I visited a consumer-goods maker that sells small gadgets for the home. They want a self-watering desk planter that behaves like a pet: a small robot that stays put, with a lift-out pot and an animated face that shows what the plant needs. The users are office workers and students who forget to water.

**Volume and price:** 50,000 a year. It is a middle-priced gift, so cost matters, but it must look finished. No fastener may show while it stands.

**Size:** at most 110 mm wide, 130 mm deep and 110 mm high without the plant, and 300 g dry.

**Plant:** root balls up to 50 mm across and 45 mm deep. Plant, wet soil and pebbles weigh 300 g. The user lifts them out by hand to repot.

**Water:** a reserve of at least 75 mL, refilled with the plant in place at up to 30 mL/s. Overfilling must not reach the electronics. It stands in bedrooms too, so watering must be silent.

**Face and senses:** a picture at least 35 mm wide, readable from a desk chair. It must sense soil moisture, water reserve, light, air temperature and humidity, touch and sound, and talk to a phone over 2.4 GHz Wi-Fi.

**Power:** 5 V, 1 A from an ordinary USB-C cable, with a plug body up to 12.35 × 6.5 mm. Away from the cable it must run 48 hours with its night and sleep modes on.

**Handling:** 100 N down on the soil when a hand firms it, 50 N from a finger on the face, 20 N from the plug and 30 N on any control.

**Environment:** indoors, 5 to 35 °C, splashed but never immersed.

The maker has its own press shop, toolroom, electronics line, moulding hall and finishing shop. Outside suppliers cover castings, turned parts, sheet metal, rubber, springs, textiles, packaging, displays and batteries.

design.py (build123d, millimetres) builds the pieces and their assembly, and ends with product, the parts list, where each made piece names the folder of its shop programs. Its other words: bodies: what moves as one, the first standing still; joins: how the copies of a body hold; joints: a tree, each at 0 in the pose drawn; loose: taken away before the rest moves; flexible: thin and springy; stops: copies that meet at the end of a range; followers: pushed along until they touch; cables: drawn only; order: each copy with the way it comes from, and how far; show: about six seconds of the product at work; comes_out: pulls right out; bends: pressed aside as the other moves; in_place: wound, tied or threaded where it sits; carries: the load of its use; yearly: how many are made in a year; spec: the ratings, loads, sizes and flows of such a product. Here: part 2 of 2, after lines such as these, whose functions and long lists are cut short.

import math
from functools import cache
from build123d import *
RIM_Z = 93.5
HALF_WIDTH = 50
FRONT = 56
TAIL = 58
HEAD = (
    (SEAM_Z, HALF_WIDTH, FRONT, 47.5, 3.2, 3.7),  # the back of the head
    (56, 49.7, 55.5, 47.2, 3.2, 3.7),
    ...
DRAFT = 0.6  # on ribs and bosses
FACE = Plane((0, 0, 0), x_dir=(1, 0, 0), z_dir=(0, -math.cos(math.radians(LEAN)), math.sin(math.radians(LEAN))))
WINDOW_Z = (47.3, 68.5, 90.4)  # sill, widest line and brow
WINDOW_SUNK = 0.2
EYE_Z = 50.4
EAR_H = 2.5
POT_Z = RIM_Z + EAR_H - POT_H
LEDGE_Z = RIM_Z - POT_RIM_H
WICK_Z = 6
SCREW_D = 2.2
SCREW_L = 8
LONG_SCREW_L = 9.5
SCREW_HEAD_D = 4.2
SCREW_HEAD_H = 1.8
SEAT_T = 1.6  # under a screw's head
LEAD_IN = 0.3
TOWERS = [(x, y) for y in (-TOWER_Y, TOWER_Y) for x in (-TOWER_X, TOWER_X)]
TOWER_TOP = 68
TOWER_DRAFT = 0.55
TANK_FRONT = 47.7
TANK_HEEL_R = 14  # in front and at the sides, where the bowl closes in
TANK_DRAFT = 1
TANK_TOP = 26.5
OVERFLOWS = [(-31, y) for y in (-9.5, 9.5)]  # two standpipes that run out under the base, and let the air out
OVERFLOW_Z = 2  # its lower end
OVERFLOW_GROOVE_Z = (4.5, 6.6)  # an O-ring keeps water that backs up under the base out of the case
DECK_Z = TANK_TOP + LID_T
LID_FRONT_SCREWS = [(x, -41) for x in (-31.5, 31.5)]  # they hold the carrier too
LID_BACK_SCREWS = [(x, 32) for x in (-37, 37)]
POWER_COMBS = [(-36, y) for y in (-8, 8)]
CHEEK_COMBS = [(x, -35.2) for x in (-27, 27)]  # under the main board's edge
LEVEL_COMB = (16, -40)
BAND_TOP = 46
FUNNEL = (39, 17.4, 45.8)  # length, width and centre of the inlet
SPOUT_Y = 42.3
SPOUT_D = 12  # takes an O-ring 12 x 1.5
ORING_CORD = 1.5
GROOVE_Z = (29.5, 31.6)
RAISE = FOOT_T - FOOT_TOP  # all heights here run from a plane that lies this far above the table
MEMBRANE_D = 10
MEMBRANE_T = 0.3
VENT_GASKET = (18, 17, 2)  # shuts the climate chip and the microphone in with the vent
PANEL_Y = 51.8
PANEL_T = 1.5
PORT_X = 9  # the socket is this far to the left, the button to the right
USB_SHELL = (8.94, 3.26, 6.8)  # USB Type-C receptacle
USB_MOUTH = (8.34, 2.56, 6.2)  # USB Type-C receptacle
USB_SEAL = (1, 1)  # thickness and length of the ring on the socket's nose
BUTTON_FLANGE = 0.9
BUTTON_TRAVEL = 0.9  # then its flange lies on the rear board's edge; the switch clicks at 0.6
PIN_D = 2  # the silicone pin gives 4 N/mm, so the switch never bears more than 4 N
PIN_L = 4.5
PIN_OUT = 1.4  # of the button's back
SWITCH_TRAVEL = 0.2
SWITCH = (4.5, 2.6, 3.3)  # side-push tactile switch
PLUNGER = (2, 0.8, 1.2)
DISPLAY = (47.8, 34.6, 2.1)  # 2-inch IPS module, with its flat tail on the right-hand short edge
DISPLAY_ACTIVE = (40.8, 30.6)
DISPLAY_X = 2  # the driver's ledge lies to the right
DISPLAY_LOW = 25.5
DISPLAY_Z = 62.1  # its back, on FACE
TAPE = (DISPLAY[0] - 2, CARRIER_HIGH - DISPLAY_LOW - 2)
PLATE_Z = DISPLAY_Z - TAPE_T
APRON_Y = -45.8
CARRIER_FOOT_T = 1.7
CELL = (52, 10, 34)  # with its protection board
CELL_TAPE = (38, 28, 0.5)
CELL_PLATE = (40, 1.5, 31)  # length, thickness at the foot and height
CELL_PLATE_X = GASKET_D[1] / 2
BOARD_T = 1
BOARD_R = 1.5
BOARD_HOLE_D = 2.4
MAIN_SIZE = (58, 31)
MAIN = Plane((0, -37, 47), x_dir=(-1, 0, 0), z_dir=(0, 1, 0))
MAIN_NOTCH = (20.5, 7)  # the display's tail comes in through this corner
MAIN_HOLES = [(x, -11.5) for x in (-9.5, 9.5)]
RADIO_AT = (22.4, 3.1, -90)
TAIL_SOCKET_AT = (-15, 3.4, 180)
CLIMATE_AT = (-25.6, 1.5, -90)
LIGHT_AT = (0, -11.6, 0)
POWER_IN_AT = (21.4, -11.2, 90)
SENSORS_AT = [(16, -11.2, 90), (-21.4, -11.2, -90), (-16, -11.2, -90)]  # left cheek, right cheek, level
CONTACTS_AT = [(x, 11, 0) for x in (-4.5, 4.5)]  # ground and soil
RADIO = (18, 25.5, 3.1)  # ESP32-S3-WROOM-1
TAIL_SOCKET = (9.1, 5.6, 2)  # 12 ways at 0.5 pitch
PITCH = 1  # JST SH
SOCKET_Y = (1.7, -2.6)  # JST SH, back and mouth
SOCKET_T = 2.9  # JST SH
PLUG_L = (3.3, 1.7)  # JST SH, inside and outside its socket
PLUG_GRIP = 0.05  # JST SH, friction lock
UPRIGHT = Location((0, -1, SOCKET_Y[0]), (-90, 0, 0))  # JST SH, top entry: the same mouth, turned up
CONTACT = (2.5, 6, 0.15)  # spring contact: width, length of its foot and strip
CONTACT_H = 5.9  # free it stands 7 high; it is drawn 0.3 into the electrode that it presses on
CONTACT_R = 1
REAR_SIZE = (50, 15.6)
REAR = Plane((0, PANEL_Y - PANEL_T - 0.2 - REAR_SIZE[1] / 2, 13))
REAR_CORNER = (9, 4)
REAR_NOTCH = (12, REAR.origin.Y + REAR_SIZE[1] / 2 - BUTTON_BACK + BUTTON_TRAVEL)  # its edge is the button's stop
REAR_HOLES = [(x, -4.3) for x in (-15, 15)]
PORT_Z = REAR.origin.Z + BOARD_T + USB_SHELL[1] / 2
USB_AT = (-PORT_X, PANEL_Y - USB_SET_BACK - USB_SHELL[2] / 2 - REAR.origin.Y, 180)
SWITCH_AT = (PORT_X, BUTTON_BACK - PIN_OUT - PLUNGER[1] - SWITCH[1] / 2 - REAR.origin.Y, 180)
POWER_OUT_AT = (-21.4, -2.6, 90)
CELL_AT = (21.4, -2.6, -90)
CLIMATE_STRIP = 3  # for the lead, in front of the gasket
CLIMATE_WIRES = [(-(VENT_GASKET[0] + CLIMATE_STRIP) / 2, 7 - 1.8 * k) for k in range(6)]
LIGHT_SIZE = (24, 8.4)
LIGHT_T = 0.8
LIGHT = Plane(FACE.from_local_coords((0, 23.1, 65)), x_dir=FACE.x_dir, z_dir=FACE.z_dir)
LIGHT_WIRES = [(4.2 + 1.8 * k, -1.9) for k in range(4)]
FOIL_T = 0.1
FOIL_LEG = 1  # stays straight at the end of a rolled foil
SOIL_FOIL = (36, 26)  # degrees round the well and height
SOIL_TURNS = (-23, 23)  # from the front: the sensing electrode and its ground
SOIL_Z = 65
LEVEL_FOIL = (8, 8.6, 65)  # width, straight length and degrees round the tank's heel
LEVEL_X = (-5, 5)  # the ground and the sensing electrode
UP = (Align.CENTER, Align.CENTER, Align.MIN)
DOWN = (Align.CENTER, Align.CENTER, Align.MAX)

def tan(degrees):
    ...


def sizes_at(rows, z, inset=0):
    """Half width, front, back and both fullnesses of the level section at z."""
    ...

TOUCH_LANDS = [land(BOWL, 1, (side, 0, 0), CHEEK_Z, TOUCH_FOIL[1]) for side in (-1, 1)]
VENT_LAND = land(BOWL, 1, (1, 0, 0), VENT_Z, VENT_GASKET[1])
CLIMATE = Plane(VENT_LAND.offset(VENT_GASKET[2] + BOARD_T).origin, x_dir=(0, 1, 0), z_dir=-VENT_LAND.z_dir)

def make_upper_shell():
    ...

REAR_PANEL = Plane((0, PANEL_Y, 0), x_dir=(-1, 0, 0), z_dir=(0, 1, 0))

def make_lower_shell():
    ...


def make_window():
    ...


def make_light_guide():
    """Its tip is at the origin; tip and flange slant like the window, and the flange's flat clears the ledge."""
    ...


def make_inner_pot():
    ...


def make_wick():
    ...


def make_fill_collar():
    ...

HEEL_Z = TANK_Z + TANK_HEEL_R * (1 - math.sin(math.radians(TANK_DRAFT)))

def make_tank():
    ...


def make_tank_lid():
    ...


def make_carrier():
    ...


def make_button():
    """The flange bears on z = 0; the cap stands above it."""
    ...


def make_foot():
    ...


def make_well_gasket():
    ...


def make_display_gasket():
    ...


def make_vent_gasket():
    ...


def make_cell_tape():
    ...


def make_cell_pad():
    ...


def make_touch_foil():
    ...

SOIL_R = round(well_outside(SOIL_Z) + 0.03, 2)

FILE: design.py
def rolled_foil(width, straight, radius, angle):
    """Straight along -x, and rolled up from the origin."""
    roll = Axis((0, 0, radius + FOIL_T), (0, -1, 0))
    with BuildPart() as foil:
        with BuildSketch(Plane.YZ) as end:
            Rectangle(width, FOIL_T, align=(Align.CENTER, Align.MIN))
        revolve(axis=roll, revolution_arc=angle)
        extrude(end.sketch, -straight)
        extrude(end.sketch.rotate(roll, angle), FOIL_LEG)
    return foil.part


def make_soil_electrode():
    return rolled_foil(SOIL_FOIL[1], FOIL_LEG, SOIL_R, SOIL_FOIL[0])


def make_level_electrode():
    width, straight, angle = LEVEL_FOIL
    return rolled_foil(width, straight, TANK_HEEL_R, angle)


def make_main_board():
    with BuildPart() as board:
        with BuildSketch() as outline:
            Rectangle(*MAIN_SIZE)
            with Locations((-MAIN_SIZE[0] / 2, MAIN_SIZE[1] / 2)):
                Rectangle(*MAIN_NOTCH, align=(Align.MIN, Align.MAX), mode=Mode.SUBTRACT)
            fillet(outline.vertices(), BOARD_R)
            with Locations(*MAIN_HOLES):
                Circle(BOARD_HOLE_D / 2, mode=Mode.SUBTRACT)
        extrude(amount=BOARD_T)
    return board.part


def make_rear_board():
    x, y = REAR_SIZE[0] / 2, REAR_SIZE[1] / 2
    notch = [(PORT_X + side * REAR_NOTCH[0] / 2, y - REAR_NOTCH[1]) for side in (1, -1)]
    with BuildPart() as board:
        with BuildSketch() as outline:
            Polygon((-x, -y), (x, -y), (x, y - REAR_CORNER[1]), *notch, (notch[1][0] - REAR_NOTCH[1], y), (REAR_CORNER[0] - x, y), (-x, y - REAR_CORNER[1]), align=None)
            fillet(outline.vertices(), 1)
            with Locations(*REAR_HOLES):
                Circle(BOARD_HOLE_D / 2, mode=Mode.SUBTRACT)
        extrude(amount=BOARD_T)
    return board.part


def make_climate_board():
    with BuildPart() as board:
        with BuildSketch():
            with Locations((-CLIMATE_STRIP / 2, 0)):
                RectangleRounded(VENT_GASKET[0] + CLIMATE_STRIP, VENT_GASKET[1], 1)
        extrude(amount=BOARD_T)
    return board.part


def make_light_board():
    with BuildPart() as board:
        with BuildSketch():
            RectangleRounded(*LIGHT_SIZE, 1)
        extrude(amount=LIGHT_T)
    return board.part


# ---- Bought parts. Those on boards stand on z = 0, with their mouths toward -y; UPRIGHT turns a mouth up.
def make_display():
    with BuildPart() as display:
        Box(*DISPLAY, align=UP)
        with Locations((-DISPLAY_X, 0, DISPLAY[2])):
            Box(*DISPLAY_ACTIVE, 0.1, align=DOWN, mode=Mode.SUBTRACT)
    return display.part


def make_cell():
    with BuildPart() as cell:
        Box(*CELL, align=UP)
        fillet(cell.edges().filter_by(Axis.X), 2)
    return cell.part


def make_radio_module():
    with BuildPart() as module:
        Box(*RADIO[:2], 0.8, align=UP)
        with Locations((0, -2.9)):
            Box(15.8, 17.6, RADIO[2], align=UP)
    return module.part


def make_tail_socket():
    with BuildPart() as socket:
        with Locations((0, -1.6)):
            Box(*TAIL_SOCKET, align=UP)
        with Locations((0, -1.6 - TAIL_SOCKET[1] / 2, TAIL_SOCKET[2] / 2)):
            Box(6.6, 6, 0.4, mode=Mode.SUBTRACT)
    return socket.part


def plug_nose(ways, grip=0):
    """The part of a JST SH plug that goes into its socket, with its two keys."""
    with BuildPart() as nose:
        with BuildSketch(Plane.XZ.offset(-SOCKET_Y[1])):
            with Locations((0, SOCKET_T / 2)):
                Rectangle(ways * PITCH + 0.2 + grip, 1.9 + grip)
            with Locations((0, SOCKET_T / 2 - 0.5)):
                Rectangle(ways * PITCH + 1, 0.6)
        extrude(amount=-PLUG_L[0])
    return nose.part


def make_socket(ways, upright=False):
    tails = Location((0, SOCKET_Y[0] - 0.15, 0.1), (90, 0, 0)) if upright else Location((0, SOCKET_Y[0] + 0.3, 0))
    with BuildPart() as socket:
        with Locations((0, sum(SOCKET_Y) / 2)):
            Box(ways * PITCH + 2, SOCKET_Y[0] - SOCKET_Y[1], SOCKET_T, align=UP)
        add(plug_nose(ways), mode=Mode.SUBTRACT)
        with Locations(tails):
            with GridLocations(PITCH, 0, ways, 1):
                Box(0.3, 0.8, 0.3, align=(Align.CENTER, Align.MAX, Align.CENTER) if upright else UP)
    return socket.part


def make_plug(ways):
    with BuildPart() as plug:
        add(plug_nose(ways, PLUG_GRIP))
        with Locations((0, SOCKET_Y[1] - PLUG_L[1] / 2, SOCKET_T / 2)):
            Box(ways * PITCH + 2, PLUG_L[1], SOCKET_T - 0.3)
    return plug.part


def make_usb_socket():
    """USB Type-C receptacle: shell, mouth and tongue."""
    mouth = Plane((0, -USB_SHELL[2] / 2, USB_SHELL[1] / 2), x_dir=(1, 0, 0), z_dir=(0, 1, 0))
    with BuildPart() as socket:
        with BuildSketch(mouth):
            SlotOverall(*USB_SHELL[:2])
        extrude(amount=USB_SHELL[2])
        with BuildSketch(mouth):
            SlotOverall(*USB_MOUTH[:2])
        extrude(amount=USB_MOUTH[2], mode=Mode.SUBTRACT)
        with BuildSketch(mouth.offset(USB_MOUTH[2])):
            Rectangle(6.69, 0.7)
        extrude(amount=-4.45)
    return socket.part


def make_usb_seal():
    """The silicone ring that the socket is sold with, as it is before the panel squeezes it."""
    thick, length = USB_SEAL
    with BuildPart() as seal:
        with BuildSketch(Plane((0, -USB_SHELL[2] / 2, USB_SHELL[1] / 2), x_dir=(1, 0, 0), z_dir=(0, 1, 0))):
            SlotOverall(USB_SHELL[0] + 2 * thick, USB_SHELL[1] + 2 * thick)
            SlotOverall(*USB_SHELL[:2], mode=Mode.SUBTRACT)
        extrude(amount=length)
        chamfer(seal.faces().sort_by(Axis.Y)[0].outer_wire().edges(), LEAD_IN)
    return seal.part


def make_button_pin():
    with BuildPart() as pin:
        Cylinder(PIN_D / 2, PIN_L, align=UP)
    return pin.part


def make_soil_contact():
    """A leaf that rises from its foot in a ramp, so that the well can slide down past it."""
    width, foot, strip = CONTACT
    root = Vector(foot / 2, CONTACT_R)
    rise = CONTACT_H - 2 * CONTACT_R
    with BuildPart() as contact:
        with BuildSketch(Plane.YZ):
            with BuildLine():
                bend = CenterArc(root, CONTACT_R - strip / 2, -90, 135)
                crown = CenterArc(root + Vector(-rise, rise), CONTACT_R - strip / 2, 45, 135)
                Line((-foot / 2, strip / 2), bend @ 0)
                Line(bend @ 1, crown @ 0)
            trace(line_width=strip)
        extrude(amount=width / 2, both=True)
    return contact.part


def make_switch():
    with BuildPart() as switch:
        Box(*SWITCH, align=UP)
        with Locations((0, -SWITCH[1] / 2, USB_SHELL[1] / 2)):
            Box(PLUNGER[0] + 0.1, 2 * (1 + SWITCH_TRAVEL), PLUNGER[2] + 0.1, mode=Mode.SUBTRACT)
    return switch.part


def make_switch_plunger():
    with BuildPart() as plunger:
        with Locations((0, (1 - PLUNGER[1] - SWITCH[1]) / 2, USB_SHELL[1] / 2)):
            Box(PLUNGER[0], PLUNGER[1] + 1, PLUNGER[2])
    return plunger.part


def make_membrane():
    with BuildPart() as membrane:
        Cylinder(MEMBRANE_D / 2, MEMBRANE_T, align=UP)
    return membrane.part


def make_oring():
    with BuildPart() as ring:
        Torus((SPOUT_D + ORING_CORD) / 2, ORING_CORD / 2)
    return ring.part


def make_screw(length=SCREW_L):
    with BuildPart() as screw:
        with BuildSketch(Plane.XZ):
            shank, head = SCREW_D / 2, SCREW_HEAD_D / 2
            Polygon((0, -length), (0.2, -length), (shank, 0.8 * SCREW_D - length), (shank, 0), (head, 0), (head, 1), (head - 0.7, SCREW_HEAD_H), (0, SCREW_HEAD_H), align=None)
        revolve(axis=Axis.Z)
        with Locations((0, 0, SCREW_HEAD_H)):
            Box(2, 0.5, 1, align=DOWN, mode=Mode.SUBTRACT)
            Box(0.5, 2, 1, align=DOWN, mode=Mode.SUBTRACT)
    return screw.part


# ---- Places
def on_board(board, place):
    x, y, turn = place
    return board.location * Location((x, y, BOARD_T), (0, 0, turn))


STAND = Pos(0, 0, RAISE)  # puts the robot on its foot, with the table at 0
TANK_WALL_FRONT = Plane((0, (TANK_TOP - HEEL_Z) * tan(TANK_DRAFT) - TANK_FRONT, HEEL_Z), x_dir=(0, tan(TANK_DRAFT), -1), z_dir=(0, 1, tan(TANK_DRAFT)))
LEVEL_PLACES = [Pos(x, 0, 0) * TANK_WALL_FRONT.offset(-FOIL_T).location for x in LEVEL_X]
SOIL_FACE = Plane((0, -SOIL_R - FOIL_T, SOIL_Z), x_dir=(-1, 0, 0), z_dir=(0, 1, tan(DRAFT)))
SOIL_PLACES = [Rot(0, 0, turn) * SOIL_FACE.location * Pos(0, 0, SOIL_R + FOIL_T) * Rot(0, SOIL_FOIL[0] / 2, 0) * Pos(0, 0, -SOIL_R - FOIL_T) for turn in SOIL_TURNS]
EYE_PLACE = Plane.XZ.offset(sizes_at(HEAD, EYE_Z, WINDOW_SUNK)[1]).location * Pos(0, EYE_Z)
BUTTON_PLACE = REAR_PANEL.location * Pos(-PORT_X, PORT_Z, -PANEL_T)
DISPLAY_PLACE = FACE.location * Pos(DISPLAY_X, DISPLAY_LOW + DISPLAY[1] / 2, DISPLAY_Z)
CELL_FACE = Plane((CELL_PLATE_X + CELL_PLATE[1] + 0.1, 0, DECK_Z), x_dir=(0, 1, 0), z_dir=(1, 0, tan(TOWER_DRAFT)))
CELL_PLACE = CELL_FACE.location * Location((0, 0, CELL_TAPE[2] + CELL[1] / 2), (-90, 0, 0))
CLIMATE_IN, LIGHT_IN = (on_board(MAIN, place) for place in (CLIMATE_AT, LIGHT_AT))
POWER_IN, *SENSORS_IN = (on_board(MAIN, place) * UPRIGHT for place in (POWER_IN_AT, *SENSORS_AT))
POWER_OUT, CELL_IN = (on_board(REAR, place) * UPRIGHT for place in (POWER_OUT_AT, CELL_AT))

if __name__ == "__main__":
    screw, long_screw, contact = make_screw(), make_screw(LONG_SCREW_L), make_soil_contact()
    foil, soil, level = make_touch_foil(), make_soil_electrode(), make_level_electrode()
    socket_2, plug_2, socket_4, plug_4 = make_socket(2, True), make_plug(2), make_socket(4, True), make_plug(4)
    assembly = Compound(children=[
        STAND * make_lower_shell(),  # Lower shell-1
        STAND * make_upper_shell(),  # Upper shell-1
        STAND * make_window(),  # Window-1
        STAND * EYE_PLACE * make_light_guide(),  # Light guide-1
        STAND * make_inner_pot(),  # Inner pot-1
        STAND * make_wick(),  # Wick-1
        STAND * make_fill_collar(),  # Fill collar-1
        STAND * Pos(0, SPOUT_Y, sum(GROOVE_Z) / 2) * make_oring(),  # O-ring-1
        STAND * Pos(*OVERFLOWS[0], sum(OVERFLOW_GROOVE_Z) / 2) * make_oring(),  # O-ring-2
        STAND * Pos(*OVERFLOWS[1], sum(OVERFLOW_GROOVE_Z) / 2) * make_oring(),  # O-ring-3
        STAND * make_tank(),  # Tank-1
        STAND * make_tank_lid(),  # Tank lid-1
        STAND * Pos(0, 0, DECK_Z) * make_well_gasket(),  # Well gasket-1
        Location() * make_foot(),  # Foot-1
        STAND * make_carrier(),  # Carrier-1
        STAND * FACE.location * Pos(DISPLAY_X, DISPLAY_LOW + 0.5 + TAPE[1] / 2, PLATE_Z) * make_display_gasket(),  # Display gasket-1
        STAND * DISPLAY_PLACE * make_display(),  # Display-1
        STAND * LIGHT.location * make_light_board(),  # Light board-1
        STAND * MAIN.location * make_main_board(),  # Main board-1
        STAND * on_board(MAIN, RADIO_AT) * make_radio_module(),  # Radio module-1
        STAND * on_board(MAIN, TAIL_SOCKET_AT) * make_tail_socket(),  # Display socket-1
        *[STAND * on_board(MAIN, place) * contact for place in CONTACTS_AT],  # Soil contact
        STAND * REAR.location * make_rear_board(),  # Rear board-1
        STAND * on_board(REAR, USB_AT) * make_usb_socket(),  # USB socket-1
        STAND * on_board(REAR, USB_AT) * make_usb_seal(),  # USB seal-1
        STAND * on_board(REAR, SWITCH_AT) * make_switch(),  # Switch-1
        STAND * on_board(REAR, SWITCH_AT) * make_switch_plunger(),  # Switch plunger-1
        STAND * BUTTON_PLACE * make_button(),  # Button-1
        STAND * BUTTON_PLACE * Pos(0, 0, -BUTTON_FLANGE - PIN_OUT) * make_button_pin(),  # Button pin-1
        STAND * CLIMATE.location * make_climate_board(),  # Climate board-1
        STAND * VENT_LAND.location * make_membrane(),  # Vent membrane-1
        STAND * VENT_LAND.location * make_vent_gasket(),  # Vent gasket-1
        STAND * CELL_FACE.location * Pos(0, CELL[2] - CELL_TAPE[1] / 2 - 3.5) * make_cell_tape(),  # Cell tape-1
        STAND * CELL_PLACE * make_cell(),  # Cell-1
        STAND * CELL_PLACE * Pos(0, 0, CELL[2]) * make_cell_pad(),  # Cell pad-1
        *[STAND * plane.location * foil for plane in TOUCH_LANDS],  # Touch foil
        *[STAND * place * soil for place in SOIL_PLACES],  # Soil electrode
        *[STAND * place * level for place in LEVEL_PLACES],  # Level electrode
        STAND * CELL_IN * make_socket(3, True),  # Cell socket-1
        STAND * CELL_IN * make_plug(3),  # Cell plug-1
        *[STAND * place * socket_4 for place in (POWER_IN, POWER_OUT)],  # Socket
        *[STAND * place * plug_4 for place in (POWER_IN, POWER_OUT)],  # Plug
        *[STAND * place * socket_2 for place in SENSORS_IN],  # Sensor socket
        *[STAND * place * plug_2 for place in SENSORS_IN],  # Sensor plug
        STAND * LIGHT_IN * make_socket(5),  # Light socket-1
        STAND * LIGHT_IN * make_plug(5),  # Light plug-1
        STAND * CLIMATE_IN * make_socket(6),  # Climate socket-1
        STAND * CLIMATE_IN * make_plug(6),  # Climate plug-1
        *[STAND * Location((x, y, TOWER_TOP - SEAT_T), (180, 0, 0)) * screw for x, y in TOWERS],  # Screw
        *[STAND * Pos(x, y, DECK_Z) * screw for x, y in LID_BACK_SCREWS],  # Screw
        *[STAND * on_board(MAIN, (x, y, 0)) * screw for x, y in MAIN_HOLES],  # Screw
        *[STAND * on_board(REAR, (x, y, 0)) * screw for x, y in REAR_HOLES],  # Screw
        *[STAND * Pos(x, y, DECK_Z + CARRIER_FOOT_T) * long_screw for x, y in LID_FRONT_SCREWS],  # Long screw
    ])

# ---- Ways of the leads
X, Y, Z = Vector(1, 0, 0), Vector(0, 1, 0), Vector(0, 0, 1)
RUN_X = POWER_COMBS[0][0]
RUN_Z = DECK_Z + 3.3
LOW_Z = DECK_Z + 0.8
COAX_D = 0.8
CLIMATE_LEAD = [sum(column) / len(column) for column in zip(*CLIMATE_WIRES)]

def leads(d, colours, *stations):
    """Wires side by side. A station is a point, a direction and the step from one wire to the next."""
    middle = (len(colours) - 1) / 2
    return [
        {"d": d, "finish": f"{colour} plastic", "through": [["frame", list(Vector(at) + step * (k - middle) + STAND.position), list(Vector(way).normalized())] for at, way, step in stations]}
        for k, colour in enumerate(colours)
    ]


def wire(d, colour, *stations):
    return leads(d, [colour], *[(at, way, Vector()) for at, way in stations])


def plug_end(place, shift=0):
    """Where wires leave a plug; shift counts ways from its middle."""
    return (place * Pos(shift * PITCH, SOCKET_Y[1] - PLUG_L[1], SOCKET_T / 2)).position


def face_point(plane, x=0, y=0, z=0):
    return plane.from_local_coords((x, y, z))


def turn_down(plug):
    """The stations of a lead that leaves a top-entry plug on the main board and turns back under it."""
    start, radius = plug_end(plug), 3.2 * COAX_D
    return (start, Y), (start + Vector(0, radius, -radius), -Z), (start - Z * 2 * radius, -Y)


def cheek_lead(side, plug, foil):
    """Under the main board's edge, round the tower and back along the flank."""
    comb_x, comb_y = CHEEK_COMBS[1]
    return wire(COAX_D, "grey", *turn_down(plug), ((side * (comb_x - 1), comb_y, LOW_Z), X * side), ((side * (comb_x + 3), comb_y, LOW_Z), X * side),
                ((side * 43, -30, 32), (side * 0.4, 1, 0.2)), (face_point(foil, side * 7, z=FOIL_T + COAX_D / 2), Y))


# Rails: VBUS 5 V, 1 A from the USB-C socket, through fuse and surge diode to the charger on the rear board.
#   VBAT 3.4 to 4.2 V from the cell (own protection, 10k thermistor), charged with up to 0.5 A over the cell lead (plus, thermistor, minus), less as the board warms and not above 45 C.
#   VSYS 3.4 to 4.7 V, 0.6 A peak, from the charger's power path over the power harness (VSYS, ground, button, charge state) to the main board.
#   3.3 V, 0.6 A from the main board's regulator: radio module, accelerometer, display and backlight (flat tail, 12 ways),
#   light sensor (light lead, I2C), climate chip and microphone (climate lead, I2C and PDM).
# The radio module measures VSYS and shuts down at 3.4 V, before the regulator drops out; the cell has then given 1800 mAh.
# The rated 48 hours hold with night and sleep modes on: 95 mA with the face lit for a quarter of the time and 8 mA for the rest is 30 mA, or 60 hours.
# Each cheek foil and the level electrode reach a touch input by a short shielded lead, which is soldered to the foil before that is stuck on.
# Soil and level are each measured against a grounded electrode beside the sensing one. The soil electrodes have no lead: two spring contacts press on them.
# Nothing is driven, so there is no stop circuit: a long press on the button puts it into deep sleep.
# No lead crosses the seam: all are laid and plugged from above in the open lower shell, and no two kinds of plug fit one socket.
CABLES = [
    *leads(0.8, ["red", "black", "yellow", "white"],  # power harness
           (plug_end(POWER_IN), Y, Z), ((-24, -23.6, 35), (-1, 1, -0.2), Z * 0.9), ((RUN_X, -10, RUN_Z), Y, Z * 0.9), ((RUN_X, 10, RUN_Z), Y, Z * 0.9),
           ((RUN_X, 27, 34), Y, Z * 0.9), ((-29, 38, 33), (1, 0.4, -0.4), Vector(0, 0.6, 0.7)), (plug_end(POWER_OUT) + Z * 4, -Z, Y), (plug_end(POWER_OUT), -Z, Y)),
    *leads(0.8, ["black", "white", "red"],  # cell lead
           ((CELL_PLACE * Pos(CELL[0] / 2, 0, 22)).position, Y, X), ((36, 33, 44), (-0.4, 0.3, -1), Vector(0.7, 0.7, 0)), ((27, 38.5, 33), (-1, 0.3, -0.8), Y),
           (plug_end(CELL_IN) + Z * 4, -Z, Y), (plug_end(CELL_IN), -Z, Y)),
    *leads(0.6, ["red", "black", "blue", "yellow", "green", "white"],  # climate lead
           (plug_end(CLIMATE_IN), X, -Z), ((37.5, -31, 41), -Z, X * -0.7), ((38, -31, 27), (0, 0.1, -1), Vector(-0.4, -0.6, 0)), ((39, -22, 20), Y, Z * -0.8),
           (face_point(CLIMATE, CLIMATE_LEAD[0] - 2, CLIMATE_LEAD[1], -2), Y, CLIMATE.y_dir * -1.8), (face_point(CLIMATE, *CLIMATE_LEAD), CLIMATE.z_dir, CLIMATE.y_dir * -1.8)),
    *leads(0.6, ["yellow", "blue", "black", "red"],  # light lead; its plug's fifth way is empty, so that it can't be taken for the power plug
           (plug_end(LIGHT_IN, -0.5), -Z, -X), ((0.5, -36.6, DECK_Z + 0.5), -Y, -X), ((0.5, -38.7, 31.2), Z, -X), ((5, -39.5, 41), (0.4, -0.2, 1), X * -1.2),
           ((6.9, -44.6, 45.1), -Y, X * -1.8), (face_point(LIGHT, 6.9, LIGHT_WIRES[0][1]), FACE.z_dir, X * -1.8)),
    *cheek_lead(-1, SENSORS_IN[0], TOUCH_LANDS[0]),
    *cheek_lead(1, SENSORS_IN[1], TOUCH_LANDS[1]),
    *wire(COAX_D, "black",  # level lead: its core goes to the sensing electrode
          *turn_down(SENSORS_IN[2]), ((LEVEL_COMB[0], LEVEL_COMB[1] + 3, LOW_Z), -Y), ((LEVEL_COMB[0], APRON_Y, LOW_Z), -Y),
          ((LEVEL_COMB[0], -48.8, 26.3), -Z), (face_point(TANK_WALL_FRONT, -4, -LEVEL_X[1] - 2, -FOIL_T - COAX_D / 2), -X)),
    *wire(0.4, "black",  # and its shield to the grounded one
          (face_point(TANK_WALL_FRONT, -4, -LEVEL_X[1] - 3, -FOIL_T - COAX_D - 0.2), -X), (face_point(TANK_WALL_FRONT, -4, -LEVEL_X[0] - 2, -FOIL_T - 0.2), (-1, 0.2, 0))),
    *wire(0.3, "orange",
          ((DISPLAY_PLACE * Pos(DISPLAY[0] / 2, 0, 0.9)).position, X), ((DISPLAY_PLACE * Pos(DISPLAY[0] / 2 + 1.7, 0, -0.8)).position, -FACE.z_dir),
          ((DISPLAY_PLACE * Pos(DISPLAY[0] / 2, 0, -2.5)).position, -X), ((DISPLAY_PLACE * Pos(16, 0, -2.5)).position, -X),
          (face_point(MAIN, TAIL_SOCKET_AT[0], 12, BOARD_T + 1), -Z), (face_point(MAIN, TAIL_SOCKET_AT[0], TAIL_SOCKET_AT[1] + 3, BOARD_T + 1), -Z)),
]

GREEN = "#b1c3ae plastic"
OUT_OF_FACE = list(FACE.z_dir)
SENSOR_SOCKETS, SENSOR_PLUGS = ([f"Sensor {kind}-{k}" for k in (1, 2, 3)] for kind in ("socket", "plug"))
MAIN_PARTS = ["Radio module-1", "Display socket-1", "Socket-1", "Light socket-1", "Climate socket-1", *SENSOR_SOCKETS, "Soil contact-1", "Soil contact-2"]
REAR_PARTS = ["Socket-2", "Cell socket-1"]
SWITCH_NAME = "tactile switch, side push, sealed, 4.5 x 3.4 x 3.3, 1.6 N, travel 0.2, 12 V 50 mA"
USB_NAME = "USB Type-C receptacle, waterproof, with sealing ring, 6 contacts, 5 V 3 A"


def screws(first, last):
    return [f"Screw-{k}" for k in range(first, last + 1)]


def connector(kind, ways):
    return {"bought": f"JST SH {kind}, {ways} ways, 1 A", "material": "PA6", "finish": "white plastic" if kind == "plug" else "#efe9d8 plastic", "grams": round(0.03 * ways, 2)}


product = {
    "name": "Smart planter robot",
    "yearly": 50000,
    "pieces": {
        "Lower shell": {"folder": "lower_shell", "material": "ABS", "finish": GREEN},
        "Upper shell": {"folder": "upper_shell", "material": "ABS", "finish": GREEN},
        "Window": {"folder": "window", "material": "PC", "finish": "#101114 plastic"},  # smoked, not black: the display shines through it
        "Light guide": {"folder": "light_guide", "material": "PC", "finish": "white plastic"},  # opal
        "Inner pot": {"folder": "inner_pot", "material": "ABS", "finish": "#f1eef0 plastic"},
        "Fill collar": {"folder": "fill_collar", "material": "ABS", "finish": "#f1eef0 plastic"},
        "Tank": {"folder": "tank", "material": "ABS", "finish": "#f1eef0 plastic"},
        "Tank lid": {"folder": "tank_lid", "material": "ABS", "finish": "#f1eef0 plastic"},
        "Carrier": {"folder": "carrier", "material": "ABS", "finish": "black plastic"},
        "Button": {"folder": "button", "material": "ABS", "finish": GREEN},
        "Foot": {"folder": "foot", "material": "rubber EPDM", "finish": "black rubber"},
        "Well gasket": {"folder": "well_gasket", "material": "foam", "finish": "grey rubber"},
        "Display gasket": {"folder": "display_gasket", "material": "foam", "finish": "black rubber"},  # seals nothing: it is the double-sided tape that carries the display
        "Vent gasket": {"folder": "vent_gasket", "material": "foam", "finish": "black rubber"},  # closed-cell, and adhesive on both faces: it seals by its bond
        "Cell tape": {"folder": "cell_tape", "material": "foam", "finish": "black rubber"},
        "Cell pad": {"folder": "cell_pad", "material": "foam", "finish": "black rubber"},
        "Touch foil": {"folder": "touch_foil", "material": "copper", "finish": "copper"},
        "Soil electrode": {"folder": "soil_electrode", "material": "copper", "finish": "copper"},
        "Level electrode": {"folder": "level_electrode", "material": "copper", "finish": "copper"},
        "Main board": {"folder": "main_board", "material": "FR4", "finish": "green plastic"},
        "Rear board": {"folder": "rear_board", "material": "FR4", "finish": "green plastic"},
        "Climate board": {"folder": "climate_board", "material": "FR4", "finish": "green plastic"},
        "Light board": {"folder": "light_board", "material": "FR4", "finish": "black plastic"},
        "Display": {"bought": "2-inch IPS display module, 240 x 320, ST7789, 3.3 V 0.2 W, with flat tail", "material": "glass", "finish": "black plastic", "grams": 10},
        "Cell": {"bought": "lithium polymer pouch cell 103450, 3.7 V 2000 mAh, with protection circuit and thermistor", "finish": "aluminium", "grams": 38},
        "Radio module": {"bought": "ESP32-S3-WROOM-1 Wi-Fi module, 16 MB, 3.3 V", "finish": "nickel", "grams": 3},
        "Display socket": {"bought": "FPC socket, 12 ways, 0.5 pitch, flip lock", "material": "PA6", "finish": "#efe9d8 plastic", "grams": 0.2},
        "USB socket": {"bought": USB_NAME, "material": "stainless steel 304", "finish": "nickel", "grams": 0.6},
        "USB seal": {"bought": USB_NAME, "material": "silicone", "finish": "black rubber", "grams": 0.02},
        "Switch": {"bought": SWITCH_NAME, "finish": "nickel", "grams": 0.1},
        "Switch plunger": {"bought": SWITCH_NAME, "finish": "black plastic", "grams": 0.01},
        "Button pin": {"bought": "silicone cord 2 x 4.5, 70 Shore A", "material": "silicone", "finish": "white rubber", "grams": 0.02},
        "Soil contact": {"bought": "SMD spring contact, 2.5 x 6 x 7, gold-plated", "material": "phosphor bronze", "finish": "gold", "grams": 0.05, "flexible": True},
        "Cell socket": connector("top-entry socket", 3),
        "Cell plug": connector("plug", 3),
        "Socket": connector("top-entry socket", 4),
        "Plug": connector("plug", 4),
        "Sensor socket": connector("top-entry socket", 2),
        "Sensor plug": connector("plug", 2),
        "Light socket": connector("socket", 5),
        "Light plug": connector("plug", 5),
        "Climate socket": connector("socket", 6),
        "Climate plug": connector("plug", 6),
        "Wick": {"bought": "polyester felt wick cord 4 x 80", "material": "felt", "finish": "white fabric", "grams": 0.5},
        "Vent membrane": {"bought": "water-repellent polyester vent mesh with an adhesive ring, 10 mm", "material": "PET", "finish": "white plastic", "grams": 0.02},
        "O-ring": {"bought": "ORING 12x1.5", "material": "silicone"},
        "Screw": {"bought": "TAPPING 2.2x8", "material": "stainless steel 304", "finish": "stainless steel"},
        "Long screw": {"bought": "TAPPING 2.2x9.5", "material": "stainless steel 304", "finish": "stainless steel"},
    },
    "bodies": {"frame": ["Lower shell-1"], "pot": ["Inner pot-1", "Wick-1"], "button": ["Button-1", "Button pin-1"], "plunger": ["Switch plunger-1"]},
    "joins": [  # only window, light guide, light board and fill collar take liquid glue; the other glue joins are adhesive backings
        ["Tank lid-1", "Tank-1", "weld"],  # ultrasonic; the ridge that melts is drawn whole, standing into the lid
        ["Window-1", "Upper shell-1", "glue"],
        ["Light guide-1", "Window-1", "glue"],
        ["Fill collar-1", "Upper shell-1", "glue"],  # an unbroken bead along the dam and up both ends, so that the joint is watertight
        ["Well gasket-1", "Tank lid-1", "glue"],
        ["Foot-1", "Lower shell-1", "glue"],
        ["Vent membrane-1", "Lower shell-1", "glue"],
        ["Vent gasket-1", "Lower shell-1", "glue"],
        ["Climate board-1", "Vent gasket-1", "glue"],
        ["Display gasket-1", "Carrier-1", "glue"],
        ["Display-1", "Display gasket-1", "glue"],
        ["Light board-1", "Carrier-1", "glue"],
        ["Cell tape-1", "Tank lid-1", "glue"],
        ["Cell-1", "Cell tape-1", "glue"],
        ["Cell pad-1", "Cell-1", "glue"],
        *[[f"{foil}-{k}", wall, "glue"] for foil, wall in (("Level electrode", "Tank-1"), ("Soil electrode", "Upper shell-1"), ("Touch foil", "Lower shell-1")) for k in (1, 2)],
        *[[part, "Main board-1", "solder"] for part in MAIN_PARTS],
        *[[part, "Rear board-1", "solder"] for part in [*REAR_PARTS, "USB socket-1", "Switch-1"]],
        *[[f"Plug-{k}", f"Socket-{k}", "press"] for k in (1, 2)],  # plugs hold by sprung contacts and a friction lock
        *[[plug, socket, "press"] for plug, socket in zip(SENSOR_PLUGS, SENSOR_SOCKETS)],
        *[[f"{lead} plug-1", f"{lead} socket-1", "press"] for lead in ("Cell", "Light", "Climate")],
        ["Button pin-1", "Button-1", "press"],
        ["Wick-1", "Inner pot-1", "press"],  # the felt is only pinched in two holes
    ],
    "joints": [
        {"name": "lift", "type": "slide", "on": "frame", "moves": "pot", "at": [0, 0, LEDGE_Z + RAISE], "axis": [0, 0, 1], "range": [0, RIM_Z + EAR_H - WICK_Z], "comes_out": True, "loose": True},  # the tapered pot only lies on its ledge
        {"name": "press", "type": "slide", "on": "frame", "moves": "button", "at": [PORT_X, PANEL_Y, PORT_Z + RAISE], "axis": [0, -1, 0], "range": [0, BUTTON_TRAVEL]},
        {"name": "click", "type": "slide", "on": "frame", "moves": "plunger", "at": [PORT_X, PANEL_Y, PORT_Z + RAISE], "axis": [0, -1, 0], "range": [0, SWITCH_TRAVEL]},
    ],
    "stops": [
        {"joint": "lift", "at": 0, "between": ["Inner pot-1", "Upper shell-1"]},
        {"joint": "press", "at": 0, "between": ["Button-1", "Lower shell-1"]},
        {"joint": "press", "at": BUTTON_TRAVEL, "between": ["Button-1", "Rear board-1"]},
        {"joint": "click", "at": SWITCH_TRAVEL, "between": ["Switch plunger-1", "Switch-1"]},
    ],
    "followers": [{"joint": "click", "between": ["Switch plunger-1", "Button pin-1"], "toward": -1}],
    "bends": [["Button pin-1", "Switch plunger-1"]],  # past the click, the pin gives until the button is on its stop
    "cables": CABLES,
    "order": [
        {"put": ["Lower shell-1"]},
        {"group": "button", "steps": [{"put": ["Button-1"]}, {"put": ["Button pin-1"], "from": [0, -1, 0], "travel": 10}]},
        {"put": ["@button"], "path": [[0, -8, 0], [0, 0, 60]]},
        {"group": "rear board", "steps": [
            {"put": ["Rear board-1"]},
            {"put": REAR_PARTS, "from": [0, 0, 1], "travel": 10},
            {"put": ["USB socket-1", "USB seal-1"], "from": [0, 0, 1], "travel": 10},
            {"put": ["Switch-1", "Switch plunger-1"], "from": [0, 0, 1], "travel": 10},
        ]},
        {"put": ["@rear board"], "path": [[0, -2, 0], [0, 0, 60]]},
        {"put": screws(9, 10), "from": [0, 0, 1], "travel": 70},
        {"put": ["Plug-2"], "from": [0, 0, 1], "travel": 60},
        {"put": ["Vent membrane-1"], "path": [[-8, 0, 0], [0, 0, 60]]},
        {"put": ["Vent gasket-1"], "path": [[-8, 0, 0], [0, 0, 65]]},
        {"put": ["Climate board-1"], "path": [[-8, 0, 0], [0, 0, 65]]},
        {"put": ["Touch foil-1"], "path": [[8, 0, 0], [0, 0, 45]]},
        {"put": ["Touch foil-2"], "path": [[-8, 0, 0], [0, 0, 45]]},
        {"put": ["O-ring-2", "O-ring-3"], "from": [0, 0, 1], "travel": 70},
        {"group": "tank", "steps": [
            {"put": ["Tank-1"]},
            {"put": ["Tank lid-1"], "from": [0, 0, 1], "travel": 20},
            {"put": ["Level electrode-1", "Level electrode-2"], "from": [0, -1, -0.5], "travel": 20},
            {"put": ["Well gasket-1", "O-ring-1"], "from": [0, 0, 1], "travel": 40},
            {"put": ["Cell tape-1"], "from": [1, 0, 0], "travel": 20},
        ]},
        {"put": ["@tank"], "from": [0, 0, 1], "travel": 75},
        {"put": screws(5, 6), "from": [0, 0, 1], "travel": 55},
        {"group": "main board", "steps": [{"put": ["Main board-1"]}, {"put": MAIN_PARTS, "from": [0, 1, 0], "travel": 10}]},
        {"group": "face", "steps": [
            {"put": ["Carrier-1"]},
            {"put": ["Display gasket-1"], "from": OUT_OF_FACE, "travel": 20},
            {"put": ["Display-1"], "from": OUT_OF_FACE, "travel": 20},
            {"put": ["Light board-1"], "from": OUT_OF_FACE, "travel": 20},
            {"put": ["@main board"], "from": [0, 1, 0], "travel": 30},
            {"put": screws(7, 8), "from": [0, 1, 0], "travel": 20},
            {"put": ["Light plug-1"], "from": [0, 0, -1], "travel": 15},
        ]},
        {"put": ["@face"], "from": [0, 0, 1], "travel": 50},
        {"put": ["Long screw-1", "Long screw-2"], "from": [0, 0, 1], "travel": 65},
        {"put": ["Plug-1", *SENSOR_PLUGS], "path": [[0, 10, 0], [0, 0, 50]]},
        {"put": ["Climate plug-1"], "from": [1, 0, 0], "travel": 25},
        {"put": ["Cell-1"], "path": [[1, 0, 0], [0, 0, 50]]},
        {"put": ["Cell pad-1", "Cell plug-1"], "from": [0, 0, 1], "travel": 60},
        {"group": "window", "steps": [{"put": ["Window-1"]}, {"put": ["Light guide-1"], "from": [0, 1, 0], "travel": 30}]},
        {"group": "head", "steps": [
            {"put": ["Upper shell-1"]},
            {"put": ["Soil electrode-1", "Soil electrode-2"], "from": [0, -1, 0], "travel": 40},
            {"put": ["@window"], "from": [0, -1, 0], "travel": 30},
            {"put": ["Fill collar-1"], "from": [0, 0, -1], "travel": 30},
        ]},
        {"put": ["@head"], "from": [0, 0, 1], "travel": 65},
        {"put": screws(1, 4), "from": [0, 0, -1], "travel": 80},
        {"put": ["Foot-1"], "from": [0, 0, -1], "travel": 10},
        {"group": "pot", "steps": [{"put": ["Inner pot-1"]}, {"put": ["Wick-1"], "in_place": "threaded"}]},
        {"put": ["@pot"], "from": [0, 0, 1], "travel": 95},
    ],
    "show": [
        {"move": {"lift": 80}, "seconds": 1.5},
        {"move": {"lift": 0}, "seconds": 1.5},
        {"move": {"press": BUTTON_TRAVEL}, "seconds": 0.6},
        {"move": {"press": 0}, "seconds": 0.4},
        {"light": True, "seconds": 2},
    ],
    "carries": [{"on": ["Inner pot-1"], "newtons": 3}],
    "spec": {
        "size": [2 * HALF_WIDTH, FRONT + TAIL, RIM_Z + EAR_H + RAISE],
        "grams": 283,
        "volts": 5,
        "watts": 5,
        "run_hours": 48,  # with night and sleep modes on
        "work": [{"drive": "press", "by": "finger", "out": "click", "travel": SWITCH_TRAVEL, "newtons": 1.6}],
        "loads": [
            {"on": "Inner pot-1", "newtons": 100, "way": [0, 0, -1]},  # a hand firms the soil
            {"on": "Window-1", "newtons": 50, "way": list(-FACE.z_dir), "at": [0, -sizes_at(HEAD, WINDOW_Z[1], WINDOW_SUNK)[1], WINDOW_Z[1] + RAISE]},  # a finger
            {"on": "USB socket-1", "newtons": 20, "way": [0, -1, 0]},  # the plug
            {"joint": "press", "newtons": 30},
        ],
        "flows": [
            {"of": "water", "bar": 0, "in": [0, FUNNEL[2], BAND_TOP - 2 + RAISE], "out": [0, 0, POT_Z - 5 + RAISE], "bore": 4},  # from the inlet into the tank
            *[{"of": "water", "bar": 0, "in": [0, 0, POT_Z - 5 + RAISE], "out": [*place, OVERFLOW_Z + 1 + RAISE], "bore": 1.5} for place in OVERFLOWS],  # and over each standpipe's lip, out under the base
        ],
    },
}
